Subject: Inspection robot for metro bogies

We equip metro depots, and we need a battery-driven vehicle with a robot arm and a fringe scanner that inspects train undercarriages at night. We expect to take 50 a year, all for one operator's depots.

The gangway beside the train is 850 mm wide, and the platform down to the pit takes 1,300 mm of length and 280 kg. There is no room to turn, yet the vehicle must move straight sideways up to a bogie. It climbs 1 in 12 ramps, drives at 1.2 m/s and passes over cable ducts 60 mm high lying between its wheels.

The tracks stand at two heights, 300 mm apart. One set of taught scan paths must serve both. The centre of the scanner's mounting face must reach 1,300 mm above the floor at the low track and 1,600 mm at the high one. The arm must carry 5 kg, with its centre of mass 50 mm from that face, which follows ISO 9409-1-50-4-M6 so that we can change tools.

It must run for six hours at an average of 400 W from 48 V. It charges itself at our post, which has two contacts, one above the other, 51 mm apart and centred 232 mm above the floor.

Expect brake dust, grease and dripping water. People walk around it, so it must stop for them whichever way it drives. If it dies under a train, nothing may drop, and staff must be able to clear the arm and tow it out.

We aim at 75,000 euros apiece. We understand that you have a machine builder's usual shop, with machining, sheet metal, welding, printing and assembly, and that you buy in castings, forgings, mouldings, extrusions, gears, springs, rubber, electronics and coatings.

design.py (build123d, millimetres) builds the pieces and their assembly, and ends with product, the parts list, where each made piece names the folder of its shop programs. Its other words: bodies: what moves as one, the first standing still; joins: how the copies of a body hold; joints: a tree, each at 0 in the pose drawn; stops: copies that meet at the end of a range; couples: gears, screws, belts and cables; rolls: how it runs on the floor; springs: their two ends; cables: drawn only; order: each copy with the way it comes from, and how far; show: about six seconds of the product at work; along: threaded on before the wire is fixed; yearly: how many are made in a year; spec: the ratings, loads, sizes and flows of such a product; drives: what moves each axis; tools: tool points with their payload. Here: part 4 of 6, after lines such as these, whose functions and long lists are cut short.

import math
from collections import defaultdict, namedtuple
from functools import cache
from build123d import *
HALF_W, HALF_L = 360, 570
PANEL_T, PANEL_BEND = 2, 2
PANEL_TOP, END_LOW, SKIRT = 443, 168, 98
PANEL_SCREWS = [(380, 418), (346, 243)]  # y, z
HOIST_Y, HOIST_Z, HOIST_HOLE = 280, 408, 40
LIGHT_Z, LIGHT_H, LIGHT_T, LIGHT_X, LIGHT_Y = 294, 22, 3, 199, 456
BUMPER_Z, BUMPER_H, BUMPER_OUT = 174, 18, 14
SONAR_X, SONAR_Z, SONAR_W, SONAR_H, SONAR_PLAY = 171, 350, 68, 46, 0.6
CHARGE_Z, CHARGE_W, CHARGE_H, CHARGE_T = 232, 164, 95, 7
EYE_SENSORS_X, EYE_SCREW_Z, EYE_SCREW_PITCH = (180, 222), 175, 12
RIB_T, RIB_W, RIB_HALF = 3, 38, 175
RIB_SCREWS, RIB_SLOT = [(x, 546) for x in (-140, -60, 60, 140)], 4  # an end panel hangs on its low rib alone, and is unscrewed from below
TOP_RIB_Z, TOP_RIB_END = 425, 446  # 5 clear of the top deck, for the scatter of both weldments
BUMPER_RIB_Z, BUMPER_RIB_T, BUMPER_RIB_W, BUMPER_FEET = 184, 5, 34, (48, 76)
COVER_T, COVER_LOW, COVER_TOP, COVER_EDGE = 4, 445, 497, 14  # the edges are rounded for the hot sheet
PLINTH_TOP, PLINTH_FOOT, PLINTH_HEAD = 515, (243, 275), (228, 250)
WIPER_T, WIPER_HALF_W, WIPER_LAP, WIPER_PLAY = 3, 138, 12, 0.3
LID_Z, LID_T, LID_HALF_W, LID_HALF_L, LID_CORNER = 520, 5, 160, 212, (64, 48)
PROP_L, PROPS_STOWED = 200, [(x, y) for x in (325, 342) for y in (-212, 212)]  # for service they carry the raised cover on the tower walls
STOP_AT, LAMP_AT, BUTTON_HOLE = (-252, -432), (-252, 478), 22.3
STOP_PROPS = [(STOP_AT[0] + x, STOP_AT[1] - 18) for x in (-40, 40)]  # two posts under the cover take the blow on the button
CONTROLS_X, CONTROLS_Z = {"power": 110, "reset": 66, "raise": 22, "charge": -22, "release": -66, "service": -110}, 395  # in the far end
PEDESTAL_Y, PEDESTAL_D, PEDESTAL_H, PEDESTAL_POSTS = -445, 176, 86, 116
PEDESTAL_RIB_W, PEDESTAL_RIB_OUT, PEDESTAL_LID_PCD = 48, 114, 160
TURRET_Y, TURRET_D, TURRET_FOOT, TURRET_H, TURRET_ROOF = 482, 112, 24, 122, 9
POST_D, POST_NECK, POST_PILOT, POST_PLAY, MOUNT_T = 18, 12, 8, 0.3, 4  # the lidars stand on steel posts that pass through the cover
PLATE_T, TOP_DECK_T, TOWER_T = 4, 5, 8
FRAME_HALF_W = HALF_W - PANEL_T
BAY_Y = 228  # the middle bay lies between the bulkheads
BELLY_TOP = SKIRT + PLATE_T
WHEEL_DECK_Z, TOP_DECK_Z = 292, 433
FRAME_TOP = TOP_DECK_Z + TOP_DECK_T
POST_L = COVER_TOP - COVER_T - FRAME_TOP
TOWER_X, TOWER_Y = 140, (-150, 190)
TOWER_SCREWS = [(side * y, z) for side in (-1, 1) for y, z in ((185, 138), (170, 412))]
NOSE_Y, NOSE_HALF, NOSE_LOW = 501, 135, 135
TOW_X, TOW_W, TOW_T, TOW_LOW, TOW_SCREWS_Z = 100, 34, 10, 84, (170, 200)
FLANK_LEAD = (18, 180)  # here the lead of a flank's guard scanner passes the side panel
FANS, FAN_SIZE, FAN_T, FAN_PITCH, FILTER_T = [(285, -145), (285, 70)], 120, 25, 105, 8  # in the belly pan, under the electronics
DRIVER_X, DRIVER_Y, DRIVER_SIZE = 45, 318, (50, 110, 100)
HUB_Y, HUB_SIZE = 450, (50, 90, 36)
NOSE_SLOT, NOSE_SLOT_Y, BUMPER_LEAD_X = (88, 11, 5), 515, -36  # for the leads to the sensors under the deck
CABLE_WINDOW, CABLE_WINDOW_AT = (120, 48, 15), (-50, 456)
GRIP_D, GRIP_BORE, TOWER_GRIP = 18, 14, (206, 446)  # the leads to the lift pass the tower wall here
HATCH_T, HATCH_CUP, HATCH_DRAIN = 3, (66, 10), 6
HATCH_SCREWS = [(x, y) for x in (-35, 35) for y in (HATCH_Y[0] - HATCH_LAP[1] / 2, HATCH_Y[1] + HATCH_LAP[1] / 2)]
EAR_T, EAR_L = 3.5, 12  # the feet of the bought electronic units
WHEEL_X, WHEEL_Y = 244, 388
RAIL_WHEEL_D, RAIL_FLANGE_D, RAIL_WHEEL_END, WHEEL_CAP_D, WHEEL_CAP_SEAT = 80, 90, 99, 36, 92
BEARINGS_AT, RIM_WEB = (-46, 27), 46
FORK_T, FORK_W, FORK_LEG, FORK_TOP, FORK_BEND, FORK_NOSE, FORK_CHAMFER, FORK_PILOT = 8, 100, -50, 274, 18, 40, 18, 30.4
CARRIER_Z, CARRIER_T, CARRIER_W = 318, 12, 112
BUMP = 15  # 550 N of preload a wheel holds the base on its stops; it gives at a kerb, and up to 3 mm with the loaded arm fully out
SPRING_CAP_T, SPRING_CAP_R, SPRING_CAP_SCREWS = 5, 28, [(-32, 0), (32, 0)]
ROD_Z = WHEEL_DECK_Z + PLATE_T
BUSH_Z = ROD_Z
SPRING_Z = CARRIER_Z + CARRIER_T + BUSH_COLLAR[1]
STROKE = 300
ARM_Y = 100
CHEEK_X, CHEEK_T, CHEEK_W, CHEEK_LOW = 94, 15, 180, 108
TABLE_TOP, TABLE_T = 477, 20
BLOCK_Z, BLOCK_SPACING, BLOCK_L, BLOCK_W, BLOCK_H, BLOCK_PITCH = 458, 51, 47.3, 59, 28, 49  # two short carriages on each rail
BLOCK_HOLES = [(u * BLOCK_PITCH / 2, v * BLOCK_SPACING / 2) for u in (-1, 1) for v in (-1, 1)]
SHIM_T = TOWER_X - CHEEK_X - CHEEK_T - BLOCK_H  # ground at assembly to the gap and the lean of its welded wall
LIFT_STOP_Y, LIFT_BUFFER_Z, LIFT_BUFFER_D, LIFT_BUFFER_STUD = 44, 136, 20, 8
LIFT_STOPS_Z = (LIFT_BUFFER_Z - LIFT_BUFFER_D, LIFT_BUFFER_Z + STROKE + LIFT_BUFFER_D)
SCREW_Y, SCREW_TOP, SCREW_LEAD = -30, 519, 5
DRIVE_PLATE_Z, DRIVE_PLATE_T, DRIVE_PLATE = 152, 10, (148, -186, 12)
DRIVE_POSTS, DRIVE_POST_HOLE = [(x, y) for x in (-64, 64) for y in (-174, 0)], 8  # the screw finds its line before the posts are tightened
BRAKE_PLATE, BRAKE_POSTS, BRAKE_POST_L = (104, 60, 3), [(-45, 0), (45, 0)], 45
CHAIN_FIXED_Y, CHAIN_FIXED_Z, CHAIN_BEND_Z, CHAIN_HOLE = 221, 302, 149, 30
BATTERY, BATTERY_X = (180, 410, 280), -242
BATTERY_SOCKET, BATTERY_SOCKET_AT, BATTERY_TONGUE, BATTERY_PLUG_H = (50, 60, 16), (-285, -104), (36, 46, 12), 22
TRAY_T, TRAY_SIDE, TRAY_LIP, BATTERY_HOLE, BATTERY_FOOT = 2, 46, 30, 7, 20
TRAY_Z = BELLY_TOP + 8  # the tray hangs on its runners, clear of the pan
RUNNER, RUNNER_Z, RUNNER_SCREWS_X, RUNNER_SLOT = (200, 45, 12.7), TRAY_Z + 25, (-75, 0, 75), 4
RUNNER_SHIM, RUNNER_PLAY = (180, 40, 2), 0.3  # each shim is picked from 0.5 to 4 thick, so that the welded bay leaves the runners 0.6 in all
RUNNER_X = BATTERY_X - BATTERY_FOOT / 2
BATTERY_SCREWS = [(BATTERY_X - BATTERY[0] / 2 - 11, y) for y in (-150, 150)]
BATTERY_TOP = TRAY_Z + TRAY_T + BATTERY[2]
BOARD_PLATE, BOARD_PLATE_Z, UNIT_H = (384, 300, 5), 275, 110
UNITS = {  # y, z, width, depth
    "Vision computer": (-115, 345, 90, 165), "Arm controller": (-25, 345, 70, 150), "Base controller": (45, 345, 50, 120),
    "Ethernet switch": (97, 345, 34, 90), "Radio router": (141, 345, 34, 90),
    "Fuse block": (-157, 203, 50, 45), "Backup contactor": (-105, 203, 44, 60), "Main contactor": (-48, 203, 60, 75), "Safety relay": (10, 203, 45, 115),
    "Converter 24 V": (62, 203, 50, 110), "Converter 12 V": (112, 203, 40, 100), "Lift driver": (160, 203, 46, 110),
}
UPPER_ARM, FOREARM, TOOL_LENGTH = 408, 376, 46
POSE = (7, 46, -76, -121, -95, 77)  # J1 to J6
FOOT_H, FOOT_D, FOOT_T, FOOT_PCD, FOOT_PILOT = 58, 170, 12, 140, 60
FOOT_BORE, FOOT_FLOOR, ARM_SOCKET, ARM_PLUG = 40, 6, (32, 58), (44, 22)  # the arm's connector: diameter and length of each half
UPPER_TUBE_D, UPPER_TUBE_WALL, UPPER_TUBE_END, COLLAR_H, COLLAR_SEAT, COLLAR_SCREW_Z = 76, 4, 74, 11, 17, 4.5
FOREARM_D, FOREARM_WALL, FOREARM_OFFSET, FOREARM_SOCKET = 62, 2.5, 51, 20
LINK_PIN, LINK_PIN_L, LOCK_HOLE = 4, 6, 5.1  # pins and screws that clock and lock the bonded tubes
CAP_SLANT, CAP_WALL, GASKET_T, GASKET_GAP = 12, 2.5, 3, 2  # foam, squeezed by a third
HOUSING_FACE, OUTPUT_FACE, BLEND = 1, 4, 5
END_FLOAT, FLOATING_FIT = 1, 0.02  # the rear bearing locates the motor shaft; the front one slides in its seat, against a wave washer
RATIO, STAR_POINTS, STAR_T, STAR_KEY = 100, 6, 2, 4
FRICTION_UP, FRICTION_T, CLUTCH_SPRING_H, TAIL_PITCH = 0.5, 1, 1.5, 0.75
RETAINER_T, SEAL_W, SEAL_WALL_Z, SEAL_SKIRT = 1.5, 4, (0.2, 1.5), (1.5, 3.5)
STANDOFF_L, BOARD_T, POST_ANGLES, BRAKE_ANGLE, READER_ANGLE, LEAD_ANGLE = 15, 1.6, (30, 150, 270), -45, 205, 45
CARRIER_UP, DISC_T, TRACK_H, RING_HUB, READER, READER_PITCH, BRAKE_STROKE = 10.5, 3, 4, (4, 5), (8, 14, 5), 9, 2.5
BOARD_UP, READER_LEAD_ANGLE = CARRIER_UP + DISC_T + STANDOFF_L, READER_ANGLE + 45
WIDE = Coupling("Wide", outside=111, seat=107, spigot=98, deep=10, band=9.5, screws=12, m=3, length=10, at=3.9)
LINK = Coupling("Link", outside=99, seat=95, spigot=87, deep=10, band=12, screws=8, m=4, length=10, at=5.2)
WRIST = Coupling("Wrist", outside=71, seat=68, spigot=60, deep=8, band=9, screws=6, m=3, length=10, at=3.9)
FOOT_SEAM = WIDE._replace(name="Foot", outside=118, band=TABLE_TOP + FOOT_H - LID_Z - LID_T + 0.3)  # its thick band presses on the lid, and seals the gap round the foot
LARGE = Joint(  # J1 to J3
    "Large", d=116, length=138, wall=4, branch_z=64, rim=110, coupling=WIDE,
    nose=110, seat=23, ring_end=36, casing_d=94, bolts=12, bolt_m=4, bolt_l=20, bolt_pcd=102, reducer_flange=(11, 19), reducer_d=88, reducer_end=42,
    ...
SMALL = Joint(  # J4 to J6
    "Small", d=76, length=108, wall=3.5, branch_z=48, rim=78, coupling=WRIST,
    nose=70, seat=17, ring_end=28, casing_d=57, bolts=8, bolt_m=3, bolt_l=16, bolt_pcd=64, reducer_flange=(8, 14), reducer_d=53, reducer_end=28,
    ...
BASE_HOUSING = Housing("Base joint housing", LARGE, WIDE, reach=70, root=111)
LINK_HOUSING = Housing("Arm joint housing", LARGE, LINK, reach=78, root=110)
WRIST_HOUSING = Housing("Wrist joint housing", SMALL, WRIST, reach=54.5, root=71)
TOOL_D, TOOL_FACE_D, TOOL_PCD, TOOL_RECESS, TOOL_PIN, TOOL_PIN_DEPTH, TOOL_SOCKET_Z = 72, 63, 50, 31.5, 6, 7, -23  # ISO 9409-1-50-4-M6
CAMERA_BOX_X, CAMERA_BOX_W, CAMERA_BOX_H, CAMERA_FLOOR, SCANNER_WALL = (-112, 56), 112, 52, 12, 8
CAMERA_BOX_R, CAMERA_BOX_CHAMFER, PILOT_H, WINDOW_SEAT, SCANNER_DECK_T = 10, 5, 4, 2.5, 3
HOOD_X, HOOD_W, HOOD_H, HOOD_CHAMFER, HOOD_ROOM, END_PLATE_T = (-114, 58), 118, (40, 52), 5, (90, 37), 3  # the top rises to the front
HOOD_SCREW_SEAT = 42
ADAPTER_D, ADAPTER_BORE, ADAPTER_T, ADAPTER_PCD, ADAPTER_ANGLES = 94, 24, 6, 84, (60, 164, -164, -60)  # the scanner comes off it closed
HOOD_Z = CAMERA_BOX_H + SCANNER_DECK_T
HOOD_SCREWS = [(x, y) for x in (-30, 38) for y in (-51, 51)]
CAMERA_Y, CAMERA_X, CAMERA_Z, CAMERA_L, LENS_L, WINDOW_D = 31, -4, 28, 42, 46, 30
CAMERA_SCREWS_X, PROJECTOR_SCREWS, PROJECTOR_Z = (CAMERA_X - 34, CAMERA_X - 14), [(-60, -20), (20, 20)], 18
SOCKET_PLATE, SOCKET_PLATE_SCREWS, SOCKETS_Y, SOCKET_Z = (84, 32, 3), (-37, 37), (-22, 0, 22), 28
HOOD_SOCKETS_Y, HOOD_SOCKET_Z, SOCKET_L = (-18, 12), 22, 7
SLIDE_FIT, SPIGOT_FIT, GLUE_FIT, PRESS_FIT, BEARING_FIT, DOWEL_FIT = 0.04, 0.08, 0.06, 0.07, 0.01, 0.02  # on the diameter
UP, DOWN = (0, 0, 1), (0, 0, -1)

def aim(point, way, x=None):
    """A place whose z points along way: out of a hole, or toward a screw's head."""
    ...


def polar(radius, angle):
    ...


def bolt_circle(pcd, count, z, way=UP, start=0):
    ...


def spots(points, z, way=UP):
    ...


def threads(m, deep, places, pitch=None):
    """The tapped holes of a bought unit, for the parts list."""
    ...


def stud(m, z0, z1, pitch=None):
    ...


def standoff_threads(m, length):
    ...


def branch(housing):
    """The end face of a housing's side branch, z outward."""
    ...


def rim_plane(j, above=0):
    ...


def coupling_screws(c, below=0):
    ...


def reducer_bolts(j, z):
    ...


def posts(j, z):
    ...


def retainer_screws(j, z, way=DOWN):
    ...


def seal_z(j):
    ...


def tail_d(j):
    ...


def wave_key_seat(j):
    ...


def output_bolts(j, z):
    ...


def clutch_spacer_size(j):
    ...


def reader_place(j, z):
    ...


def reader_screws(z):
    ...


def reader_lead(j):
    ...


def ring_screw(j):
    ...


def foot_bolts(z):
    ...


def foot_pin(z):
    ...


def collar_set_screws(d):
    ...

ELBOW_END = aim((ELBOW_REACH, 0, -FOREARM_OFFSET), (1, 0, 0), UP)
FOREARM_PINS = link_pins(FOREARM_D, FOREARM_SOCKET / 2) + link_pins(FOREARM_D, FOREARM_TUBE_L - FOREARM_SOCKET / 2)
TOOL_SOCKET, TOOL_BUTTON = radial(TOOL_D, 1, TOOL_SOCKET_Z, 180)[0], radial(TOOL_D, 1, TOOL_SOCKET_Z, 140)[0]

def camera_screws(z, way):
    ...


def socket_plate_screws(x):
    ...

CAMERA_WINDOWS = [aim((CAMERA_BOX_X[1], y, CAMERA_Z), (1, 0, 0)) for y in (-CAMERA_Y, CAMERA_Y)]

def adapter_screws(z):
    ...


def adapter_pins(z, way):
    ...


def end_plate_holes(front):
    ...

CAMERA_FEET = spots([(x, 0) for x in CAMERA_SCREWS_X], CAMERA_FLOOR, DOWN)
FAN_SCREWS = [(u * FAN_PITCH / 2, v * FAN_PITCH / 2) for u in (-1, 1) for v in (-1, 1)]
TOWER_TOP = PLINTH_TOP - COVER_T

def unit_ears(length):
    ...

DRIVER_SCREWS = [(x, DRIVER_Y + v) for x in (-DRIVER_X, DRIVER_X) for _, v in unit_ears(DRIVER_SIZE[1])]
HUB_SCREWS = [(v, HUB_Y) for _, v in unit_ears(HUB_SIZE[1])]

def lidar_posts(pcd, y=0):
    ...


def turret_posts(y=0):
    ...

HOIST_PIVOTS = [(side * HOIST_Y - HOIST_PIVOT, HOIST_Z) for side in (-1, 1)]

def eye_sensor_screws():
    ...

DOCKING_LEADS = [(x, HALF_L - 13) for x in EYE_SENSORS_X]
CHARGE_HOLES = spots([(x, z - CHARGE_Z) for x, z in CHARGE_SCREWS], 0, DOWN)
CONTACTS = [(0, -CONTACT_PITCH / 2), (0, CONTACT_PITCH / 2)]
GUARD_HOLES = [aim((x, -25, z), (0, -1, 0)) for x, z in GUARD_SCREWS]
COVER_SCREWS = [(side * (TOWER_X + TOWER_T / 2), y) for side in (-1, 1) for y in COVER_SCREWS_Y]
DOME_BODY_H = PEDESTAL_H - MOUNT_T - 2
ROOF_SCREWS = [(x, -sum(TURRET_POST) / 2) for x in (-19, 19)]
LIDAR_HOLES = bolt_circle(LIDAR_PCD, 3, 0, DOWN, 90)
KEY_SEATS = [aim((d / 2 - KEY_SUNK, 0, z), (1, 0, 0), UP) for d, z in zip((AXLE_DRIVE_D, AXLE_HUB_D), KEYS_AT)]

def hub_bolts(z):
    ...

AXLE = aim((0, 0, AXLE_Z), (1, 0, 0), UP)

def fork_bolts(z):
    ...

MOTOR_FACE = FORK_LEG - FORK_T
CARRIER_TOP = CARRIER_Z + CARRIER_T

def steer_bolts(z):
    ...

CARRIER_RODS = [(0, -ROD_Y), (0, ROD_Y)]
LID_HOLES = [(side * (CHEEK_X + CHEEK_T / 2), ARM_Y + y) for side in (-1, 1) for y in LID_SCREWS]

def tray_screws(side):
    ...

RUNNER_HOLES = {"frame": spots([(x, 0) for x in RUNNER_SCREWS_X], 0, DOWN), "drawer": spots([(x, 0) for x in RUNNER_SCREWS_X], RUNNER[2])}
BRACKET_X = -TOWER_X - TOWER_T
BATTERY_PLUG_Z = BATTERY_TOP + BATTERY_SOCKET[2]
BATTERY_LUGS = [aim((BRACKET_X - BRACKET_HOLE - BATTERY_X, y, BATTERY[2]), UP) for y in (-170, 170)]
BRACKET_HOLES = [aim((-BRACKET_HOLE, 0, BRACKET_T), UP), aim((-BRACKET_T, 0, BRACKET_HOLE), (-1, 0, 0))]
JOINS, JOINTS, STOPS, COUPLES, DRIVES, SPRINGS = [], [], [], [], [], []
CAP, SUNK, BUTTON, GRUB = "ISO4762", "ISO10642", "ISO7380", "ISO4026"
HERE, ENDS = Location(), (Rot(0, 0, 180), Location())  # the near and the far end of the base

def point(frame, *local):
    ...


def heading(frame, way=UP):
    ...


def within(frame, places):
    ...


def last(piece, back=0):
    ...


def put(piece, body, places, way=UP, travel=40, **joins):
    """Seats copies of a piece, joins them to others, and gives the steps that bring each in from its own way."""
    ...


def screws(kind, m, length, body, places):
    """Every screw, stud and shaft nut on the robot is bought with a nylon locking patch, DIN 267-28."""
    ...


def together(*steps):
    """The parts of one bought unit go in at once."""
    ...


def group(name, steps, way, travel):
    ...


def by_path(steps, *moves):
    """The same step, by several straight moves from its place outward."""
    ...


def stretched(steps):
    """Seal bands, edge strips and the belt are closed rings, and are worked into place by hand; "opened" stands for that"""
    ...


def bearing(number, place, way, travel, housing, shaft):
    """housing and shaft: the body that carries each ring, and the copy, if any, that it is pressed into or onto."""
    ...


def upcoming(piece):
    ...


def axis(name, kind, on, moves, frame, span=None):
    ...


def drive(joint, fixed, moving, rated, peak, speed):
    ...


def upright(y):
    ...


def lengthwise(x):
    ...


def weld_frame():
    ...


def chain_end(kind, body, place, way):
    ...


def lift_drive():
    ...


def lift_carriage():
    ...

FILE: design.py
def fit_lift():
    steps = put("Lift buffer", "frame", [aim((side * TOWER_X, LIFT_STOP_Y, z), (-side, 0, 0)) for side in (-1, 1) for z in LIFT_STOPS_Z])
    steps += chain_end("fixed", "frame", Pos(0, CHAIN_FIXED_Y, CHAIN_FIXED_Z), (0, -1, 0))
    steps += group("lift unit", lift_drive() + lift_carriage(), list(UP), 430)
    for side, x in ((-1, -TOWER_X), (1, TOWER_X - SHIM_T)):
        steps += put("Carriage shim", "frame", lengthwise(x) * Pos(ARM_Y, BLOCK_Z, 0), (0, 1, 0), 110)
        steps += screws(CAP, 6, 20, "frame", [aim((side * (TOWER_X + TOWER_T), ARM_Y + u, BLOCK_Z + v), (side, 0, 0)) for u, v in BLOCK_HOLES])
        buffer = put("Lift buffer", "lift", aim((side * (CHEEK_X + CHEEK_T), LIFT_STOP_Y, LIFT_BUFFER_Z), (side, 0, 0)))
        steps += by_path(buffer, (side * (LIFT_BUFFER_STUD + 1), 0, 0), (0, -100, 0), (0, 0, 45), (side * 260, 0, 0))  # through the wall's window
    steps += put("Washer M6", "frame", spots(DRIVE_POSTS, SKIRT, DOWN)) + screws(CAP, 6, 16, "frame", spots(DRIVE_POSTS, SKIRT - 1.6, DOWN))
    steps += put("Belt hatch", "frame", Pos(0, 0, SKIRT - HATCH_T), DOWN) + screws(BUTTON, 4, 8, "frame", spots(HATCH_SCREWS, SKIRT - HATCH_T, DOWN))
    STOPS.extend({"joint": "lift", "at": at, "between": [last("Lift buffer"), last("Lift buffer", back)]} for at, back in ((0, 3), (STROKE, 2)))
    return steps


# ---------------------------------------------------------------- Wheel units
def suspension(corner, frame, outward):
    carrier, rods = f"{corner} carrier", [frame * Pos(x, y, 0) for x, y in CARRIER_RODS]
    sprung = put("Wheel carrier", carrier, frame * Pos(0, 0, CARRIER_Z))
    for rod in rods:
        sprung += put("Guide bush", carrier, rod * Pos(0, 0, BUSH_Z), press=last("Wheel carrier"))
        sprung += put("Bump stop", carrier, rod, glue=last("Guide bush"))
    steps = group(carrier, sprung, outward, 300)
    steps += put("Guide rod", "frame", [rod * Pos(0, 0, ROD_Z) for rod in rods], travel=160)
    steps += screws(CAP, 8, 20, "frame", within(frame, spots(CARRIER_RODS, WHEEL_DECK_Z, DOWN)))
    for rod in rods:
        steps += put("Suspension spring", carrier, rod * Pos(0, 0, SPRING_Z), travel=125)
        steps += put("Spring cap", "frame", rod * Pos(0, 0, FRAME_TOP)) + screws(CAP, 5, 25, "frame", within(rod, spots(SPRING_CAP_SCREWS, FRAME_TOP + SPRING_CAP_T)))
        SPRINGS.append({"copy": last("Suspension spring"), "from": [carrier, point(rod, 0, 0, SPRING_Z)], "to": ["frame", point(rod, 0, 0, FRAME_TOP)]})
    axis(f"{corner} suspension", "slide", "frame", carrier, rods[0] * Pos(0, 0, CARRIER_Z), (0, BUMP))
    end = 1 + (outward[1] > 0)
    STOPS.append({"joint": f"{corner} suspension", "at": 0, "between": [last("Guide bush"), f"Wheel deck-{end}"]})
    STOPS.append({"joint": f"{corner} suspension", "at": BUMP, "between": [last("Bump stop"), last("Spring cap")]})
    return steps


def wheel_unit(corner, frame):
    carrier, fork, wheel, axle = f"{corner} carrier", f"{corner} fork", f"{corner} wheel", frame * AXLE
    steps = together(put("Steering actuator", carrier, frame, travel=170), put("Steering output", fork, frame))
    steps += put("Steering plug", fork, frame, DOWN, 20, press=last("Steering output"))
    steps += screws(CAP, 5, 20, carrier, within(frame, steer_bolts(CARRIER_TOP + 8)))
    steps += put("Fork", fork, frame, DOWN)
    steps += screws(CAP, 5, 16, fork, within(frame, fork_bolts(FORK_TOP - FORK_T)))
    seats = (fork, upcoming("Bearing hub")), (wheel, upcoming("Axle"))
    hub = put("Bearing hub", fork, axle)
    hub += bearing(6205, axle * Pos(0, 0, BEARINGS_AT[1]), UP, 20, *seats)
    hub += put("Axle", wheel, axle, travel=140)
    hub += put("Bearing spacer", wheel, axle, DOWN, 125)
    hub += bearing(6205, axle * Pos(0, 0, BEARINGS_AT[0]), DOWN, 65, *seats)
    hub += put("Axle lock nut", wheel, axle * Pos(0, 0, BEARINGS_AT[0]), DOWN, 50)
    hub += put("Parallel key", wheel, within(axle, KEY_SEATS), travel=5, press=last("Axle"))
    steps += group(f"{corner} hub", hub, heading(axle), 50)
    steps += together(put("Wheel motor", fork, axle, DOWN), put("Wheel motor output", wheel, axle))
    steps += screws(CAP, 6, 25, fork, within(axle, hub_bolts(FORK_LEG + 8)))
    steps += group(f"{corner} rim", put("Rim", wheel, axle) + put("Tyre", wheel, axle, DOWN, 60, glue=last("Rim")), heading(axle), 125)
    steps += put("Rail wheel", wheel, axle) + put("Wheel cap", wheel, axle)
    steps += screws(SUNK, 8, 20, wheel, [axle * Pos(0, 0, RAIL_WHEEL_END + 1)])
    axis(f"{corner} steering", "hinge", carrier, fork, frame * Pos(0, 0, FORK_TOP + 8), (-90, 90))
    axis(wheel, "hinge", fork, wheel, aim(axle.position, (-1, 0, 0)))
    drive(f"{corner} steering", "Steering actuator", "Steering output", 40, 80, 60)
    drive(wheel, "Wheel motor", "Wheel motor output", 25, 60, 720)
    return steps


CORNERS = {f"{end} {side}": Pos(u * WHEEL_X, v * WHEEL_Y, 0) * Rot(0, 0, 90 - 90 * u) for end, v in (("near", -1), ("far", 1)) for side, u in (("left", -1), ("right", 1))}


def fit_wheels():
    steps = []
    for corner, frame in CORNERS.items():
        steps += suspension(corner, frame, [0, math.copysign(1, frame.position.Y), 0]) + wheel_unit(corner, frame)
    return steps


# ---------------------------------------------------------------- Battery, electronics and sensors
BOARD_FACE = TOWER_X + TOWER_T + BOARD_PLATE[2]
UNIT_PLACES = {name: lengthwise(BOARD_FACE) * Pos(y, z, 0) for name, (y, z, _, _) in UNITS.items()}


def fit_battery():
    """The drawer is drawn shut; it opens once the side panel is off, the plug pulled and the two brackets unscrewed"""
    tray, steps = Pos(0, 0, TRAY_Z), []
    drawer = put("Battery tray", "frame", tray) + put("Clinch nut", "frame", spots(BATTERY_SCREWS, TRAY_Z, DOWN), press="Battery tray-1")
    for side in (-1, 1):
        wall = aim((RUNNER_X, side * BAY_Y, RUNNER_Z), (0, -side, 0), (1, 0, 0))
        runner = wall * Pos(0, 0, RUNNER_SHIM[2])
        steps += put("Runner shim", "frame", wall) + put("Runner frame rail", "frame", runner)
        steps += screws(BUTTON, 4, 10, "frame", [wall * hole * Pos(0, 0, PLATE_T) for hole in RUNNER_HOLES["frame"]])
        drawer += put("Runner drawer rail", "frame", runner * Pos(0, 0, RUNNER_PLAY), DOWN) + screws(BUTTON, 4, 6, "frame", within(tray, tray_screws(side)))
    drawer += put("Battery", "frame", Pos(BATTERY_X, 0, TRAY_Z + TRAY_T), travel=60) + screws(CAP, 6, 12, "frame", spots(BATTERY_SCREWS, TRAY_Z + TRAY_T + 4))
    steps += group("battery drawer", drawer, [-1, 0, 0], 220)
    brackets = [Pos(BRACKET_X, lug.position.Y, BATTERY_TOP) for lug in BATTERY_LUGS]
    steps += put("Battery bracket", "frame", brackets)
    steps += screws(CAP, 5, 10, "frame", [bracket * hole for hole in BRACKET_HOLES for bracket in brackets])
    return steps + put("Battery plug", "frame", Pos(*BATTERY_SOCKET_AT, BATTERY_PLUG_Z), press="Battery-1")


def fit_electrics():
    steps = stretched(put("Window edge strip", "frame", [lengthwise(x) * Pos(*CABLE_WINDOW_AT, 0) for x in (-TOWER_X - TOWER_T, TOWER_X)]))
    steps += stretched(put("Slot edge strip", "frame", [end * Pos(0, NOSE_SLOT_Y, WHEEL_DECK_Z) for end in ENDS]))
    steps += put("Cable grip", "frame", lengthwise(TOWER_X + TOWER_T) * Pos(*TOWER_GRIP, 0), press="Tower wall-2")
    panel = put("Electronics plate", "frame", lengthwise(TOWER_X + TOWER_T))
    for name, place in UNIT_PLACES.items():
        panel += put(name, "frame", place) + screws(CAP, 4, 8, "frame", within(place, spots(unit_ears(UNIT_H), EAR_T)))
    steps += group("electronics", panel, [1, 0, 0], 220)
    steps += screws(CAP, 5, 12, "frame", within(lengthwise(BOARD_FACE), spots(TOWER_SCREWS, 0)))
    for fan in spots(FANS, BELLY_TOP):
        steps += put("Fan filter", "frame", fan, (1, 0, 0), 140) + put("Fan", "frame", fan * Pos(0, 0, FILTER_T), (1, 0, 0), 140)
        steps += screws(BUTTON, 4, 20, "frame", within(fan, spots(FAN_SCREWS, -PLATE_T, DOWN)))
    for place in spots(PROPS_STOWED, BELLY_TOP):
        steps += by_path(put("Service prop", "frame", place), (0, 0, 10), (50, 0, 0))
    for end in ENDS:
        guard = end * Pos(0, NOSE_Y + PLATE_T + 25, 0)
        steps += together(*(put(f"Guard scanner{part}", "frame", guard, (0, 1, 0)) for part in ("", " window", " cap")))
        steps += screws(CAP, 4, 10, "frame", [guard * hole * Pos(0, 0, PLATE_T) for hole in GUARD_HOLES])
        eye = end * upright(NOSE_Y + PLATE_T + TOW_T) * Pos(TOW_X, 0, 0)
        steps += put("Tow eye", "frame", eye, DOWN) + screws(CAP, 8, 25, "frame", within(eye, spots([(0, z) for z in TOW_SCREWS_Z], 0, DOWN)))
        steps += put("Lock nut M8", "frame", within(eye, spots([(0, z) for z in TOW_SCREWS_Z], TOW_T + PLATE_T)), travel=16)
    return steps


def fit_end_bays():
    """Drivers and hubs are screwed from below, and pass through the open end with the top cover on."""
    steps = []
    for end in ENDS:
        for side in (-1, 1):
            steps += by_path(put("Wheel driver", "frame", end * Pos(side * DRIVER_X, DRIVER_Y, ROD_Z)), point(end, side * DRIVER_X, 0, 0), point(end, 0, 320, 0))
        steps += by_path(put("Sensor hub", "frame", end * Pos(0, HUB_Y, ROD_Z) * Rot(0, 0, 90)), (0, 0, 5), point(end, 0, 160, 0))
        steps += screws(CAP, 4, 8, "frame", within(end, spots(DRIVER_SCREWS + HUB_SCREWS, WHEEL_DECK_Z, DOWN)))
    return steps


# ---------------------------------------------------------------- Panels and cover
def on_end_face(x, z, depth=0):
    return aim((x, HALF_L - depth, z), (0, 1, 0), (-1, 0, 0))


def push_button(name, head, place, stroke):
    """A bought button, with its own latch or return spring."""
    steps = together(put(name, "frame", place, travel=60), put(head, name.lower(), place))
    axis(name.lower(), "slide", "frame", name.lower(), place, (-stroke, 0))
    JOINTS[-1]["holds_by"] = [last(head), last(name)]
    return steps


def end_panel(name, end, charging):
    steps = put(name, "frame", end)
    steps += put("Top rib", "frame", end * Pos(0, 0, TOP_RIB_Z), (0, -1, 0), 170, weld=last(name))
    steps += put("Low rib", "frame", end * Pos(0, 0, WHEEL_DECK_Z - RIB_T), (0, -1, 0), weld=last(name))
    steps += put("Bumper rib", "frame", end * Pos(0, 0, BUMPER_RIB_Z), (0, -1, 0), 70, weld=last(name))
    steps += put("Panel buffer", "frame", end * Pos(0, HALF_L - PANEL_T, TOP_DECK_Z + TOP_DECK_T / 2), (0, -1, 0), glue=last(name))
    for flip in (0, 180):
        corner = end * Pos(0, 0, LIGHT_Z) * Rot(0, flip, 0)
        steps += put("Light lens", "frame", corner, (1, 1, 0), 20, glue=last(name))
        steps += put("LED strip", "frame", corner, (-1, -1, 0), 20, glue=last(name))
    steps += put("Ultrasonic sensor", "frame", [end * on_end_face(x, SONAR_Z) for x in (-SONAR_X, SONAR_X)], DOWN, glue=last(name))
    if charging:
        plate = end * on_end_face(0, CHARGE_Z)
        steps += together(put("Charging plate", "frame", plate), put("Charging contact", "frame", [plate * Pos(x, y, 2) for x, y in CONTACTS], glue="Charging plate-1"))  # the contacts come fixed in their bought plate
        steps += screws(CAP, 4, 6, "frame", [plate * hole * Pos(0, 0, PANEL_T) for hole in CHARGE_HOLES])
        steps += put("Docking sensor", "frame", [end * on_end_face(x, EYE_SCREW_Z, PANEL_T) for x in EYE_SENSORS_X], DOWN)
        steps += screws(SUNK, 3, 6, "frame", within(end, eye_sensor_screws()))
        steps += put("Lead bush", "frame", within(end, spots(DOCKING_LEADS, BUMPER_RIB_Z + BUMPER_RIB_T)), travel=10, press=last("Bumper rib"))
    else:
        at = {control: end * on_end_face(x, CONTROLS_Z) for control, x in CONTROLS_X.items()}
        steps += push_button("Power switch", "Power switch cap", at["power"], 2) + push_button("Reset button", "Reset button cap", at["reset"], 2)
        steps += push_button("Raise button", "Raise button cap", at["raise"], 2)
        steps += together(put("Release switch", "frame", at["release"], travel=60), put("Release switch barrel", "release switch", at["release"]))
        axis("release switch", "hinge", "frame", "release switch", at["release"], (0, 90))
        JOINTS[-1]["holds_by"] = [last("Release switch barrel"), last("Release switch")]
        steps += put("Service socket", "frame", at["service"]) + put("Charging socket", "frame", at["charge"])
        steps += put("Panel nut", "frame", [place * Pos(0, 0, -PANEL_T) for place in at.values()], DOWN)
    steps += put("Lead bush", "frame", end * on_end_face(BUMPER_LEAD_X, BUMPER_Z), press=last(name))
    steps += put("Bumper edge", "frame", end * Pos(0, 0, BUMPER_Z), (0, 1, 0), glue=last(name))
    steps = group(name.lower(), steps, heading(end, (0, 1, 0)), 190)
    seats = within(end, spots(RIB_SCREWS, WHEEL_DECK_Z - RIB_T, DOWN))
    fixings = put("Washer M5", "frame", seats) + screws(BUTTON, 5, 10, "frame", [seat * Pos(0, 0, 1) for seat in seats])
    return steps + [{**step, "travel": WHEEL_DECK_Z - END_LOW} for step in fixings]  # up through the bumper rib


def fit_side_panels():
    """Each panel carries its flank's guard scanner, whose lead is unplugged when the panel comes off."""
    steps = []
    for flank, end in zip(("left", "right"), ENDS):
        face, guard = end * lengthwise(HALF_W), end * Pos(HALF_W + 25, 0, 0) * Rot(0, 0, -90)
        panel = put("Side panel", "frame", end * lengthwise(FRAME_HALF_W))
        panel += put("Lead bush", "frame", face * Pos(*FLANK_LEAD, 0), press=last("Side panel"))
        panel += together(*(put(f"Guard scanner{part}", "frame", guard, (0, 1, 0)) for part in ("", " window", " cap")))
        panel += screws(CAP, 4, 8, "frame", [guard * hole * Pos(0, 0, PANEL_T) for hole in GUARD_HOLES])
        steps += group(f"{flank} side panel", panel, heading(face), 40)
        steps += screws(BUTTON, 4, 6, "frame", within(face, spots([(side * y, z) for side in (-1, 1) for y, z in PANEL_SCREWS], 0)))
        steps += put("Lifting cover", "frame", [face * Pos(side * HOIST_Y, HOIST_Z, 0) * Rot(0, 0, 180) for side in (-1, 1)])
        steps += screws(BUTTON, 4, 8, "frame", within(face, spots(HOIST_PIVOTS, PANEL_T)))  # slackened, a cover swings aside; drawn clamped
    return steps


PEDESTAL, TURRET = Pos(0, PEDESTAL_Y, COVER_TOP), Pos(0, TURRET_Y, COVER_TOP)
STOP_BUTTON, LAMP = Pos(*STOP_AT, COVER_TOP), Pos(*LAMP_AT, COVER_TOP)


def fit_top_cover():
    """Only a wheel unit needs it off: the lift is driven or wound up, and the cover slid up the column and screwed on the four service props."""
    cover = put("Top cover", "frame", HERE)
    cover += put("Column wiper", "frame", Pos(0, 0, TOWER_TOP - WIPER_T), DOWN, 80, glue="Top cover-1")
    cover += put("Rim seal", "frame", Pos(0, 0, COVER_LOW), DOWN, glue="Top cover-1")
    cover += push_button("Stop button", "Stop button head", STOP_BUTTON, 5)
    cover += together(put("Signal lamp", "frame", LAMP), put("Signal lamp dome", "frame", LAMP))
    cover += put("Panel nut", "frame", [place * Pos(0, 0, -COVER_T) for place in (STOP_BUTTON, LAMP)], DOWN, 50)
    steps = put("Cover post", "frame", spots(STOP_PROPS, FRAME_TOP))
    steps += group("top cover", cover, list(UP), 100)
    steps += screws(SUNK, 4, 12, "frame", spots(COVER_SCREWS, PLINTH_TOP))
    steps += put("Pedestal", "frame", PEDESTAL, travel=60)
    steps += together(put("Dome lidar", "frame", PEDESTAL * Pos(0, 0, MOUNT_T), travel=90), put("Dome lidar window", "frame", PEDESTAL * Pos(0, 0, MOUNT_T + DOME_BODY_H)))
    steps += screws(CAP, 5, 12, "frame", within(PEDESTAL, spots(lidar_posts(PEDESTAL_POSTS), MOUNT_T + 4)))
    steps += put("Pedestal lid", "frame", PEDESTAL * Pos(0, 0, PEDESTAL_H), travel=50)
    steps += put("Tapping screw", "frame", within(PEDESTAL, spots(lidar_posts(PEDESTAL_LID_PCD), PEDESTAL_H + RIB_T)))
    lidar = TURRET * Pos(0, 0, TURRET_FOOT)
    turret = put("Turret", "frame", TURRET)
    turret += together(*(put(f"Spinning lidar{part}", "frame", lidar, travel=110) for part in ("", " window", " cap")))
    turret += put("Wave washer", "frame", [lidar * hole * Pos(0, 0, 6) for hole in LIDAR_HOLES])
    turret += screws(CAP, 4, 12, "frame", [lidar * hole * Pos(0, 0, 6.5) for hole in LIDAR_HOLES])
    steps += group("turret", turret, list(UP), 40)
    steps += put("Washer M5", "frame", within(TURRET, spots(turret_posts(), MOUNT_T)))
    steps += screws(CAP, 5, 12, "frame", within(TURRET, spots(turret_posts(), MOUNT_T + 1)))
    steps += put("Turret roof", "frame", TURRET * Pos(0, 0, TURRET_H))
    steps += put("Tapping screw", "frame", within(TURRET, spots(ROOF_SCREWS, TURRET_H + 3)))
    return steps


# ---------------------------------------------------------------- Arm
FOOT = Pos(0, ARM_Y, TABLE_TOP + FOOT_H)
CONNECTOR = FOOT * Pos(0, 0, FOOT_FLOOR - FOOT_H)
J1 = FOOT * Rot(0, 0, POSE[0])
J2 = J1 * branch(BASE_HOUSING) * Rot(0, 0, POSE[1])
J3 = J2 * Pos(UPPER_ARM, 0, 0) * Rot(0, 0, 180)
ELBOW = J3 * Rot(0, 0, 180 + POSE[2])
J4 = ELBOW * aim((FOREARM, 0, SMALL.branch_z - FOREARM_OFFSET), DOWN, (-1, 0, 0))
J5 = J4 * Rot(0, 0, POSE[3]) * branch(WRIST_HOUSING).inverse()
J6 = J5 * Rot(0, 0, POSE[4]) * branch(WRIST_HOUSING).inverse()
TOOL = J6 * Rot(0, 0, POSE[5])
SCANNER = TOOL * Pos(0, 0, -TOOL_LENGTH) * Rot(180, 0, 0)
# name, housing, its frame and body, the output's frame and body, angle from the upright home position
ArmAxis = namedtuple("ArmAxis", "name housing frame case flange output angle")
ARM = [
    ArmAxis("J1", BASE_HOUSING, J1, "shoulder", FOOT, "lift", POSE[0]),
    ArmAxis("J2", LINK_HOUSING, J2, "upper arm", J1 * branch(BASE_HOUSING), "shoulder", POSE[1]),
    ArmAxis("J3", LINK_HOUSING, J3, "upper arm", ELBOW, "forearm", POSE[2]),
    ArmAxis("J4", WRIST_HOUSING, J4, "forearm", J5 * branch(WRIST_HOUSING), "wrist 1", POSE[3]),
    ArmAxis("J5", WRIST_HOUSING, J5, "wrist 1", J6 * branch(WRIST_HOUSING), "wrist 2", POSE[4] + 90),
    ArmAxis("J6", WRIST_HOUSING, J6, "wrist 2", TOOL, "tool", POSE[5] - 90),
]
RATINGS = {LARGE: (140, 200, 150), SMALL: (14, 35, 180)}  # the reducers' limits for mean torque and for starting and stopping, N m; degrees a second, of which the controller allows 50, so that the brake pins catch
ARM_RANGE = 175  # each way from home; within it the controller keeps the links off each other and off the base
BEARING_NUMBER = {LARGE: 6805, SMALL: 6803}

def joint_module(a):
    """One servo joint, from its housing to its drive board."""
    j, case, output, rotor = a.housing.joint, a.case, a.output, f"{a.name} rotor"
    carrier_z = j.web[1] + CARRIER_UP

    def of(piece):
        return f"{j.name} {piece}"

    def at(z):
        return a.frame * Pos(0, 0, z)

    motor = put(of("motor casing"), case, a.frame)
    shaft = put(of("motor shaft"), rotor, a.frame)
    shaft += put(of("rotor"), rotor, at(j.stack_z), travel=j.web[0], glue=last(of("motor shaft")))
    journal = (rotor, last(of("motor shaft")))
    motor += bearing(BEARING_NUMBER[j], at(j.web[0]), DOWN, j.web[1], (case, last(of("motor casing"))), journal)
    motor += put(of("bearing retainer"), case, at(j.web[0] - RETAINER_T), DOWN, j.web[0])
    motor += screws(CAP, j.retainer_m, j.retainer_l, case, within(a.frame, retainer_screws(j, j.web[0] - RETAINER_T)))
    motor += put(of("stator"), case, at(j.stack_z), DOWN, j.web[0], glue=last(of("motor casing")))
    motor += group(rotor, shaft, heading(a.frame, DOWN), j.length)
    wall = put(of("seal wall"), case, a.frame, press=last(of("motor casing"))) + put(of("shaft seal"), case, at(seal_z(j)), DOWN, 10, press=last(of("seal wall")))
    motor += group(f"{a.name} seal", wall, heading(a.frame, DOWN), j.stack_z)
    motor += put("Wave generator key", rotor, a.frame * wave_key_seat(j), travel=3, press=last(of("motor shaft")))
    motor += together(put(of("reducer bearing"), case, a.frame, DOWN, 45), put(of("flexspline"), case, a.frame), put(of("circular spline"), output, a.flange),
                      put(of("wave generator"), rotor, a.frame))
    motor += put(of("circlip"), rotor, at(j.wave_z[0] - j.clip[1]), DOWN, 25, snap=last(of("motor shaft")))
    motor += bearing(BEARING_NUMBER[j], at(OUTPUT_FACE), DOWN, 20, (output, []), journal)
    steps = put(a.housing.name, case, a.frame)
    steps += group(f"{a.name} motor", motor, heading(a.frame, DOWN), j.length)
    steps += screws(CAP, j.bolt_m, j.bolt_l, case, within(a.frame, reducer_bolts(j, j.reducer_flange[0])))
    flange = put(of("output flange"), output, a.flange)
    flange += put(of("cable tube"), output, a.flange, travel=20, glue=last(of("output flange")))
    flange += put(of("preload washer"), output, a.flange * Pos(0, 0, OUTPUT_FACE - END_FLOAT), travel=j.length)
    steps += group(f"{a.name} output", flange, heading(a.frame, DOWN), j.length)
    steps += screws(CAP, j.output_m, j.output_l, output, within(a.flange, output_bolts(j, j.flange_floor)))
    z = j.web[0] + j.bearing[2]
    for piece, high in (("clutch spacer", clutch_spacer_size(j)[2]), ("friction washer", FRICTION_T), ("brake star", STAR_T), ("friction washer", FRICTION_T),
                        ("clutch spring", CLUTCH_SPRING_H), ("motor encoder ring", TRACK_H)):
        steps += put(of(piece), rotor, at(z), travel=45)
        z += high
    reader, solenoid = a.frame * reader_place(j, carrier_z), at(carrier_z + DISC_T) * Pos(*polar(j.pin_r, BRAKE_ANGLE))
    carrier = put(of("encoder carrier"), case, at(carrier_z))
    carrier += put(of("tube bush"), case, at(carrier_z), press=last(of("encoder carrier")))
    carrier += put("Lead bush", case, at(carrier_z + DISC_T) * Pos(*reader_lead(j)), press=last(of("encoder carrier")))
    carrier += put("Motor read head", case, reader * Pos(0, 0, -READER[2]), DOWN) + put("Output read head", case, reader * Pos(0, 0, DISC_T))
    carrier += screws(CAP, 2, 12, case, within(reader, reader_screws(DISC_T + READER[2])))
    carrier += together(put("Brake solenoid", case, solenoid), put("Brake pin", f"{a.name} brake", solenoid))
    carrier += put("Brake cushion", f"{a.name} brake", solenoid, DOWN, 15, glue=last("Brake pin"))
    carrier += put("Brake sleeve", f"{a.name} brake", solenoid, DOWN, 15, glue=last("Brake cushion"))
    steps += group(f"{a.name} carrier", carrier, heading(a.frame), 45)
    steps += put("Board standoff", case, within(a.frame, posts(j, carrier_z + DISC_T)))
    ring = at(carrier_z + DISC_T + 1)  # its set screw is only nipped up; with that slack, flange and tube draw out, and the reducer's screws lie open
    steps += put(of("output encoder ring"), output, ring) + screws(GRUB, 3, 4, output, [ring * place * Pos(0, 0, -GLUE_FIT / 2) for place in ring_screw(j)])
    steps += put(of("drive board"), case, at(j.web[1] + BOARD_UP))
    steps += put("Board standoff", case, within(a.frame, posts(j, j.web[1] + BOARD_UP + BOARD_T)))
    carried = a.name in ("J1", "J2")  # here the output stands still and the housing turns
    axis(a.name, "hinge", *((output, case) if carried else (case, output)), at(j.reducer_flange[0]), (-ARM_RANGE - a.angle, ARM_RANGE - a.angle))
    axis(rotor, "hinge", case, rotor, at(j.web[0] + 2))
    axis(f"{a.name} brake", "slide", case, f"{a.name} brake", solenoid, (-BRAKE_STROKE, 0))
    JOINTS[-1]["holds_by"] = [last("Brake pin"), last("Brake solenoid")]  # the coil holds the pin in, and its own spring pushes it out
    COUPLES.append({"follows": rotor, "drive": a.name, "ratio": (RATIO + 1) * (-1 if carried else 1), "unit": True,
                    "between": [last(of("wave generator")), last(of("flexspline" if carried else "circular spline"))]})
    drive(a.name, of("stator"), of("rotor"), *RATINGS[j])
    return steps


def couple(c, body, frame):
    """The ring of screws that closes a coupling, and the band over them."""
    return screws(SUNK, c.m, c.length, body, within(frame, coupling_screws(c, 0.2))) + stretched(put(f"{c.name} seal band", body, frame))


def upper_arm():
    collars = J2 * branch(LINK_HOUSING), J3 * branch(LINK_HOUSING)
    tube = put("Upper arm tube", "upper arm", collars[0] * Pos(0, 0, COLLAR_H - COLLAR_SEAT))
    for collar in collars:
        tube += put("Arm collar", "upper arm", collar, DOWN, glue="Upper arm tube-1")
        places = within(collar, collar_set_screws(UPPER_TUBE_END - GLUE_FIT + 24))
        tube += screws(GRUB, 5, 16, "upper arm", places[::4]) + screws(GRUB, 5, 12, "upper arm", places[1:4] + places[5:])
    steps = group("upper arm tube", tube, heading(collars[0]), 30) + couple(LINK, "upper arm", collars[0])
    return steps + group("J3 joint", joint_module(ARM[2]), heading(collars[0]), 30) + couple(LINK, "upper arm", collars[1])


def forearm():
    fitting = J4 * branch(WRIST_HOUSING)
    link = put("Elbow", "forearm", ELBOW)
    link += put("Forearm tube", "forearm", ELBOW * ELBOW_END, glue="Elbow-1")
    link += put("Wrist fitting", "forearm", fitting, DOWN, glue="Forearm tube-1")
    for plug, places in (("Elbow-1", FOREARM_PINS[:2]), ("Wrist fitting-1", FOREARM_PINS[2:])):
        link += put("Link pin", "forearm", [ELBOW * ELBOW_END * place * Pos(0, 0, -LINK_PIN_L - 0.1) for place in places], travel=10, press=["Forearm tube-1", plug])
    steps = group("forearm", link, heading(ELBOW, DOWN), 30) + couple(WIDE, "forearm", ELBOW)
    return steps + group("J4 joint", joint_module(ARM[3]), heading(fitting, DOWN), 30) + couple(WRIST, "forearm", fitting)


def wrist():
    steps = joint_module(ARM[4])
    steps += group("J6 joint", joint_module(ARM[5]), heading(ARM[4].flange, DOWN), 30) + couple(WRIST, "wrist 2", ARM[4].flange)
    flange = put("Tool flange", "tool", TOOL) + put("M8 socket", "tool", TOOL * TOOL_SOCKET) + put("Teach button", "tool", TOOL * TOOL_BUTTON)
    flange += put("Dowel pin", "tool", TOOL * Pos(TOOL_PCD / 2, 0, -TOOL_LENGTH - 6), DOWN, press="Tool flange-1")
    return steps + group("tool flange", flange, heading(TOOL, DOWN), 30) + couple(WRIST, "tool", TOOL)


def close_joint(a):
    j = a.housing.joint
    steps = put(f"{j.name} cap gasket", a.case, a.frame * Location(rim_plane(j)), (math.sin(math.radians(CAP_SLANT)), 0, math.cos(math.radians(CAP_SLANT))), 50)
    steps += put(f"{j.name} joint cap", a.case, a.frame, travel=50)
    return steps + screws(SUNK, 3, 10, a.case, within(a.frame, posts(j, j.length)))


def fit_arm():
    """The arm goes on closed. Its plug is joined to the socket above the foot, and the pair sinks into the bush as the arm is lowered; drawn as one step"""
    arm = joint_module(ARM[0])
    arm += group("J2 joint", joint_module(ARM[1]), heading(ARM[1].flange), 30) + couple(WIDE, "shoulder", ARM[1].flange)
    arm += upper_arm() + forearm()
    arm += group("wrist", wrist(), heading(ARM[3].flange, DOWN), 30) + couple(WRIST, "wrist 1", ARM[3].flange)
    steps = put("Dowel pin", "lift", within(FOOT, foot_pin(-FOOT_H - 6)), travel=60, press="Lift table-1")
    steps += put("Arm foot", "lift", FOOT, travel=70) + screws(CAP, 8, 30, "lift", within(FOOT, foot_bolts(FOOT_T - FOOT_H)))
    steps += put("Connector bush", "lift", CONNECTOR, travel=70, press="Arm foot-1")
    steps += together(put("Arm socket", "lift", CONNECTOR, travel=120, press="Connector bush-1"), put("Arm plug", "lift", CONNECTOR))
    lid = put("Lift lid", "lift", Pos(0, 0, LID_Z)) + put("Lid pad", "lift", Pos(0, 0, LID_Z), DOWN, glue="Lift lid-1")
    lid += put("Lid plug", "lift", Pos(0, SCREW_Y, LID_Z), press="Lift lid-1")
    steps += group("lid", lid, list(UP), 40) + screws(SUNK, 5, 16, "lift", spots(LID_HOLES, LID_Z + LID_T))
    return steps + group("arm", arm + [step for a in ARM for step in close_joint(a)], list(UP), 30) + couple(FOOT_SEAM, "lift", FOOT)


SOCKET_FACE = SCANNER * aim((CAMERA_BOX_X[0], 0, SOCKET_Z), (-1, 0, 0), (0, -1, 0))
HOOD_BACK = SCANNER * aim((HOOD_X[0], 0, HOOD_Z), (-1, 0, 0), (0, -1, 0))
HOOD_FRONT = SCANNER * aim((HOOD_X[1], 0, HOOD_Z), (1, 0, 0), (0, 1, 0))
CAMERA_SOCKETS = within(SOCKET_FACE, spots([(y, 0) for y in SOCKETS_Y], SOCKET_PLATE[2]))
HOOD_SOCKETS = within(HOOD_BACK, spots([(y, HOOD_SOCKET_Z) for y in HOOD_SOCKETS_Y], END_PLATE_T))


def with_sockets(plate, face, sockets, thick):
    steps = put(plate, "tool", face) + put("M8 socket", "tool", sockets) + put("Socket nut", "tool", [place * aim((0, 0, -thick), DOWN) for place in sockets])
    return group(plate.lower(), steps, heading(face), 30)


def fit_scanner():
    deck, hood = SCANNER * Pos(0, 0, CAMERA_BOX_H), SCANNER * Pos(0, 0, HOOD_Z)
    steps = put("Camera housing", "tool", SCANNER)
    steps += put("Window", "tool", [SCANNER * place * Pos(0, 0, -WINDOW_SEAT) for place in CAMERA_WINDOWS], glue="Camera housing-1")
    steps += put("Camera", "tool", [SCANNER * Pos(0, y, 0) for y in (-CAMERA_Y, CAMERA_Y)], travel=50)
    steps += screws(SUNK, 3, 10, "tool", within(SCANNER, camera_screws(ADAPTER_T, DOWN)))
    steps += with_sockets("Socket plate", SOCKET_FACE, CAMERA_SOCKETS, SOCKET_PLATE[2])
    steps += screws(BUTTON, 3, 8, "tool", within(SCANNER, socket_plate_screws(CAMERA_BOX_X[0] - SOCKET_PLATE[2])))
    engine = put("Scanner deck", "tool", deck) + put("Projector", "tool", hood) + screws(SUNK, 3, 8, "tool", within(deck, spots(PROJECTOR_SCREWS, 0, DOWN)))
    steps += group("projector", engine, heading(SCANNER), 30)
    steps += put("Projector hood", "tool", hood) + screws(CAP, 4, 55, "tool", within(hood, spots(HOOD_SCREWS, HOOD_SCREW_SEAT)))
    front = put("Hood front plate", "tool", HOOD_FRONT) + put("Window", "tool", HOOD_FRONT * Pos(0, PROJECTOR_Z, -2), DOWN, glue="Hood front plate-1")
    steps += group("hood front", front, heading(HOOD_FRONT), 30) + with_sockets("Hood back plate", HOOD_BACK, HOOD_SOCKETS, END_PLATE_T)
    steps += screws(BUTTON, 4, 10, "tool", [face * hole for face, is_front in ((HOOD_FRONT, True), (HOOD_BACK, False)) for hole in spots(end_plate_holes(is_front), END_PLATE_T)])
    mount = put("Scanner adapter", "tool", SCANNER) + put("Adapter pin", "tool", within(SCANNER, adapter_pins(2, UP)), press="Scanner adapter-1")
    mount = group("adapter", mount, heading(SCANNER), 20) + screws(SUNK, 6, 14, "tool", within(SCANNER, bolt_circle(TOOL_PCD, 4, ADAPTER_T - 0.2, UP, 45)))
    mount += group("scanner", steps, heading(SCANNER), 20)
    for bolt, angle in zip(within(SCANNER, adapter_screws(0)), ADAPTER_ANGLES):
        mount += by_path(screws(CAP, 4, 12, "tool", bolt), [14 * v for v in heading(bolt)], [120 * v for v in heading(SCANNER, (*polar(1, angle), 0))])
    return mount


ORDER = (weld_frame() + fit_lift() + fit_battery() + fit_wheels() + fit_electrics() + fit_top_cover() + fit_end_bays()
         + end_panel("Charging end panel", ENDS[0], True) + end_panel("Plain end panel", ENDS[1], False) + fit_arm() + fit_scanner() + fit_side_panels())


# ================================================================ Parts list
STEEL, STRONG, ALLOY, ALUMINIUM, SHEET, CASTING = "mild steel S235", "structural steel S355", "alloy steel 42CrMo4", "aluminium 6061-T6", "aluminium 5052-H32", "aluminium A356"
GREY, COVER_GREY, ORANGE, BLACK, PLASTIC, RUBBER = "#44474d paint", "#62636a paint", "#f07a1c paint", "#17181a paint", "#1c1d20 plastic", "black rubber"


def made(material, finish, *names):
    return {name: {"folder": name.lower().replace(" ", "_"), "material": material, "finish": finish} for name in names}


def bought(what, finish, parts, material="steel", **words):
    """parts: the grams of each piece of one bought unit; the first carries the threads and other words."""
    pieces = {name: {"bought": what, "finish": finish, "material": material, "grams": grams} for name, grams in parts.items()}
    next(iter(pieces.values())).update(words)
    return pieces


def joint_pieces(j, motor, reducer, grams):
    size, (stator, rotor, ring, flexspline, spline, generator) = j.name, grams
    return {
        **made(ALUMINIUM, "aluminium", f"{size} motor casing", f"{size} cable tube", f"{size} encoder carrier"),
        **made("steel C45", "blackened steel", f"{size} output flange", f"{size} brake star"),
        **made(ALLOY, "blackened steel", f"{size} motor shaft"),
        **made("PA12", PLASTIC, f"{size} joint cap"),
        **made("foam", RUBBER, f"{size} cap gasket"),
        **made("FR4", "green plastic", f"{size} drive board"),
        **bought(f"frameless torque motor {motor}", "copper", {f"{size} stator": stator, f"{size} rotor": rotor}),
        **bought(f"hollow strain wave reducer {reducer}, high-torque type, {RATIO}:1, with crossed roller bearing and lip seal", "steel",
                 {f"{size} circular spline": spline, f"{size} reducer bearing": ring, f"{size} flexspline": flexspline, f"{size} wave generator": generator},
                 threads=threads(j.output_m, j.output_wall - 1, output_bolts(j, OUTPUT_FACE))),
        **bought(f"incremental magnetic encoder ring {j.encoder_d} on a nut M{tail_d(j)} x {TAIL_PITCH}", "steel", {f"{size} motor encoder ring": j.encoder_d // 2 - 3},
                 threads=threads(tail_d(j), TRACK_H, [Pos(0, 0, TRACK_H)], TAIL_PITCH)),
        **bought(f"absolute magnetic encoder ring {j.encoder_d} x {j.tube_end} with set screw hub", "steel", {f"{size} output encoder ring": j.encoder_d - 6},
                 threads=threads(3, RING_HUB[0], ring_screw(j))),
        **bought(f"shaft seal {j.seal[0]} x {j.seal[1]} x {SEAL_W}, single lip, NBR", RUBBER, {f"{size} shaft seal": j.seal[0] // 10}, "rubber NBR"),
        **bought(f"shaft circlip DIN 471 {j.wave_seat} x {j.clip[1]}", "blackened steel", {f"{size} circlip": j.wave_seat / 10 - 0.5}, "spring steel", flexible=True),
        **bought("spacer ring {} x {:g} x {:g}".format(*clutch_spacer_size(j)), "steel", {f"{size} clutch spacer": tail_d(j) // 8}),
        **bought(f"nested wave spring for a {tail_d(j)} shaft, 3 high free, {j.clutch_newtons} N at {CLUTCH_SPRING_H}", "steel", {f"{size} clutch spring": 2}, "spring steel"),
        **bought("bearing preload wave washer {:g} x {:g}, 2.5 high free, {} N at {}".format(*j.preload, END_FLOAT), "steel", {f"{size} preload washer": j.preload[2] / 100}, "spring steel"),
        **bought(f"plain bush {j.tube_end} x {j.tube_end + 2} x {DISC_T}, polymer", "#d8d2b8 plastic", {f"{size} tube bush": 0.3}, "acetal (POM)"),
    }


UNIT_RATINGS = {  # what it is, grams
    "Vision computer": ("passively cooled vision computer 24 V 60 W, with a single-pair gigabit Ethernet port that feeds 24 V 1.5 A", 2100),
    "Arm controller": ("six-axis arm controller 24 V 25 W with CAN and a two-channel stop input", 1100),
    "Base controller": ("vehicle motion controller 24 V 10 W with CAN and 16 inputs and outputs", 550), "Ethernet switch": ("Ethernet switch, 8 ports, 24 V 5 W", 330),
    "Radio router": ("5G and WLAN router 12 V 8 W", 340), "Fuse block": ("fuse block 58 V, 100 A main fuse, 8 blade fuses and a return bar", 320),
    "Backup contactor": ("DC contactor 48 V 150 A, coil 24 V 4 W, with mirror contact", 430),
    "Main contactor": ("DC contactor module 48 V 150 A, coil 24 V 4 W, with mirror contact, precharge, nine fused outputs and a return bar", 680),
    "Safety relay": ("modular two-channel safety relay 24 V 5 W with instant and 0.5 s delayed outputs, two scanner inputs that feed 24 V, contactor feedback and reset input", 330),
    "Converter 24 V": ("DC converter 48 V to 24 V 240 W", 620), "Converter 12 V": ("DC converter 48 V to 12 V 120 W", 450),
    "Lift driver": ("servo driver 48 V 20 A with safe torque off, safe direction and two brake outputs", 480),
}
PIECES = {
    **made(STEEL, BLACK, "Belly pan", "Tower wall", "Bulkhead", "Wheel deck", "Top deck", "Deck web", "Nose plate", "Tow gusset", "Corner plate", "Lifting boss"),
    **made(STRONG, BLACK, "Fork"),
    **made(STRONG, "#c0281e paint", "Tow eye"),
    **made(STEEL, "zinc steel", "Battery tray", "Battery bracket", "Bearing spacer", "Rail wheel", "Motor slide"),
    **made(STEEL, "blackened steel", "Carriage shim"),
    **made(SHEET, GREY, "Charging end panel", "Plain end panel", "Top rib", "Low rib", "Side panel", "Lifting cover", "Pedestal lid", "Column front", "Column back"),
    **made(SHEET, "aluminium", "Electronics plate", "Socket plate", "Runner shim"),
    **made("ABS", COVER_GREY, "Top cover"),
    **made("PA12", GREY, "Pedestal", "Turret", "Turret roof", "Belt hatch"),
    **made("resin", "#8cffb4 plastic", "Light lens"),
    **made(ALUMINIUM, "aluminium", "Wheel carrier", "Bearing hub", "Rim", "Wheel cap", "Lift cheek", "Lift table", "Nut plate", "Drive plate", "Arm foot"),
    **made(ALUMINIUM, COVER_GREY, "Lift lid"),
    **made(ALLOY, "blackened steel", "Axle"),
    **made("tool steel O1", "blackened steel", "Brake sleeve"),
    **made("phosphor bronze", "bronze", "Guide bush"),
    **made("spring steel", "blackened steel", "Suspension spring"),
    **made(CASTING, ORANGE, BASE_HOUSING.name, LINK_HOUSING.name, WRIST_HOUSING.name, "Elbow"),  # heat treated to T6 before machining, which no step lists
    **made(ALUMINIUM, ORANGE, "Upper arm tube", "Forearm tube", "Wrist fitting"),
    **made(ALUMINIUM, BLACK, "Arm collar", "Tool flange", "Camera housing", "Projector hood"),
    **made(SHEET, BLACK, "Scanner deck", "Hood front plate", "Hood back plate"),
    **made("rubber EPDM", RUBBER, *(f"{c.name} seal band" for c in (WIDE, LINK, WRIST, FOOT_SEAM))),
    **joint_pieces(LARGE, "85 x 23, 48 V 600 W, 2.4 N m, 2500 rpm", "size 25", (640, 190, 560, 68, 400, 200)),
    **joint_pieces(SMALL, "50 x 14, 48 V 130 W, 0.42 N m, 3000 rpm", "size 14", (135, 35, 150, 22, 110, 30)),
    **made(STEEL, BLACK, "Tower rib", "Lidar post"),
    **made(STEEL, "zinc steel", "Spring cap", "Brake plate", "Large bearing retainer", "Small bearing retainer"),
    **made(SHEET, GREY, "Bumper rib"),
    **made(ALUMINIUM, "aluminium", "Large seal wall", "Small seal wall", "Scanner adapter"),
    **made("phosphor bronze", "bronze", "Large friction washer", "Small friction washer"),
    **made("felt", "#2a2a2a rubber", "Column wiper"),
    **bought("parallel key DIN 6885 A 3 x 3 x 8", "steel", {"Wave generator key": 0.5}),
    **bought("incremental encoder read head 3.3 V", PLASTIC, {"Motor read head": 1.5}, "PBT", threads=threads(2, READER[2], reader_screws(READER[2]))),
    **bought("absolute encoder read head 3.3 V, 17 bit", PLASTIC, {"Output read head": 1.5}, "PBT"),
    **bought("pull solenoid 24 V 2 W, for pulling in at twice that voltage, with a return spring of 0.1 N and hardened 3 mm plunger, for a pin brake", "steel",
             {"Brake solenoid": 6, "Brake pin": 1.8}, threads=stud(6, 0, -DISC_T, 0.5)),
    **bought("polyurethane rubber bush 3 x 6 x 4, 90 Shore A", "#d9b44a rubber", {"Brake cushion": 0.1}, "rubber"),
    **bought("keyed circular connector with bayonet ring: 6 contacts of 25 A, 8 of 7.5 A and a screened data pair", PLASTIC, {"Arm socket": 65, "Arm plug": 45}, "PA6"),
    **bought("rubber cable bush 32 x 40 x 9", RUBBER, {"Connector bush": 5}, "rubber EPDM"),
    **bought("flush rubber blanking plug 10 x 5", "#62636a rubber", {"Lid plug": 0.5}, "rubber EPDM"),
    **bought("self-adhesive sponge rubber strip 10 x 10, 400 long", RUBBER, {"Panel buffer": 16}, "foam"),
    **bought("keyed battery plug 160 A with grip, two charging contacts and eight pilot contacts", PLASTIC, {"Battery plug": 220}, "PA6"),
    **bought("hexagon standoff M4 x 200, male and female", "aluminium", {"Service prop": 23}, "aluminium", threads=standoff_threads(4, PROP_L)),
    **bought("hexagon standoff M3 x 15, male and female", "brass", {"Board standoff": 2.2}, "brass", threads=standoff_threads(3, STANDOFF_L)),
    **bought("hexagon standoff M5 x 55, male and female", "zinc steel", {"Cover post": 24}, threads=standoff_threads(5, POST_L)),
    **bought("hexagon standoff M6 x 50, male and female", "zinc steel", {"Drive post": 54}, threads=standoff_threads(6, DRIVE_PLATE_Z - BELLY_TOP)),
    **bought("hexagon standoff M5 x 45, male and female", "zinc steel", {"Brake post": 19}, threads=standoff_threads(5, BRAKE_POST_L)),
    **bought("flat spring-applied brake 56 x 14, 24 V 7 W, 1.3 N m", "steel", {"Screw brake": 230, "Screw brake hub": 18}),
    **bought("fixed end link of an energy chain 9 x 25, R38, with strain relief", PLASTIC, {"Chain fixed end": 9}, "PA6"),
    **bought("moving end link of an energy chain 9 x 25, R38, with strain relief", PLASTIC, {"Chain moving end": 8}, "PA6"),
    **bought("self-adhesive pressure-sensitive safety pad, 4 thick, four wires, 24 V, trips at 25 N", RUBBER, {"Lid pad": 260}, "rubber"),
    **bought("self-adhesive foam strip 4 x 3, 3.5 m", RUBBER, {"Rim seal": 8}, "foam"),
    **bought("frame rail of a telescopic runner 45 x 200, over-extension 215, locks shut and open, 50 kg a pair", "zinc steel", {"Runner frame rail": 290}, threads=threads(4, 4.5, RUNNER_HOLES["frame"])),
    **bought("drawer rail of a telescopic runner 45 x 200", "zinc steel", {"Runner drawer rail": 90}, threads=threads(4, 6, RUNNER_HOLES["drawer"])),
    **bought("M8 panel socket with its plug", "nickel", {"M8 socket": 9}, "brass", threads=stud(8, 0, -SOCKET_L, 1)),
    **bought("push button M8, 24 V", "nickel", {"Teach button": 4}, "brass", threads=stud(8, 0, -7, 1)),
    **bought("glass window 30 x 2, coated", "clear", {"Window": 3.5}, "glass"),
    **bought("gigabit Ethernet camera 24 V 3 W with two single-pair ports and 16 mm lens", BLACK, {"Camera": 190}, "aluminium", threads=threads(3, 6, CAMERA_FEET)),
    **bought("blue LED fringe projector 24 V 20 W", BLACK, {"Projector": 380}, "aluminium", threads=threads(3, 7, spots(PROJECTOR_SCREWS, 0, DOWN))),
    **bought("hollow steering servo actuator 48 V 200 W, 40 N m, with strain wave reducer, encoder and brake", BLACK, {"Steering output": 520, "Steering actuator": 2300},
             threads=threads(5, 10, fork_bolts(FORK_TOP))),
    **bought("servo gear motor 48 V 400 W, 20:1, 25 N m, with encoder and brake", BLACK, {"Wheel motor": 2850, "Wheel motor output": 130}, threads=threads(6, 11, hub_bolts(MOTOR_FACE))),
    **bought("solid rubber tyre 240 x 52, to be stretched and bonded on a 150 rim", "#262626 rubber", {"Tyre": 1650}, "rubber"),
    **bought("lock nut KM5, M25 x 1.5", "steel", {"Axle lock nut": 28}, threads=threads(25, 7, [HERE], 1.5)),
    **bought("parallel key DIN 6885 A 6 x 6 x 32", "steel", {"Parallel key": 9}),
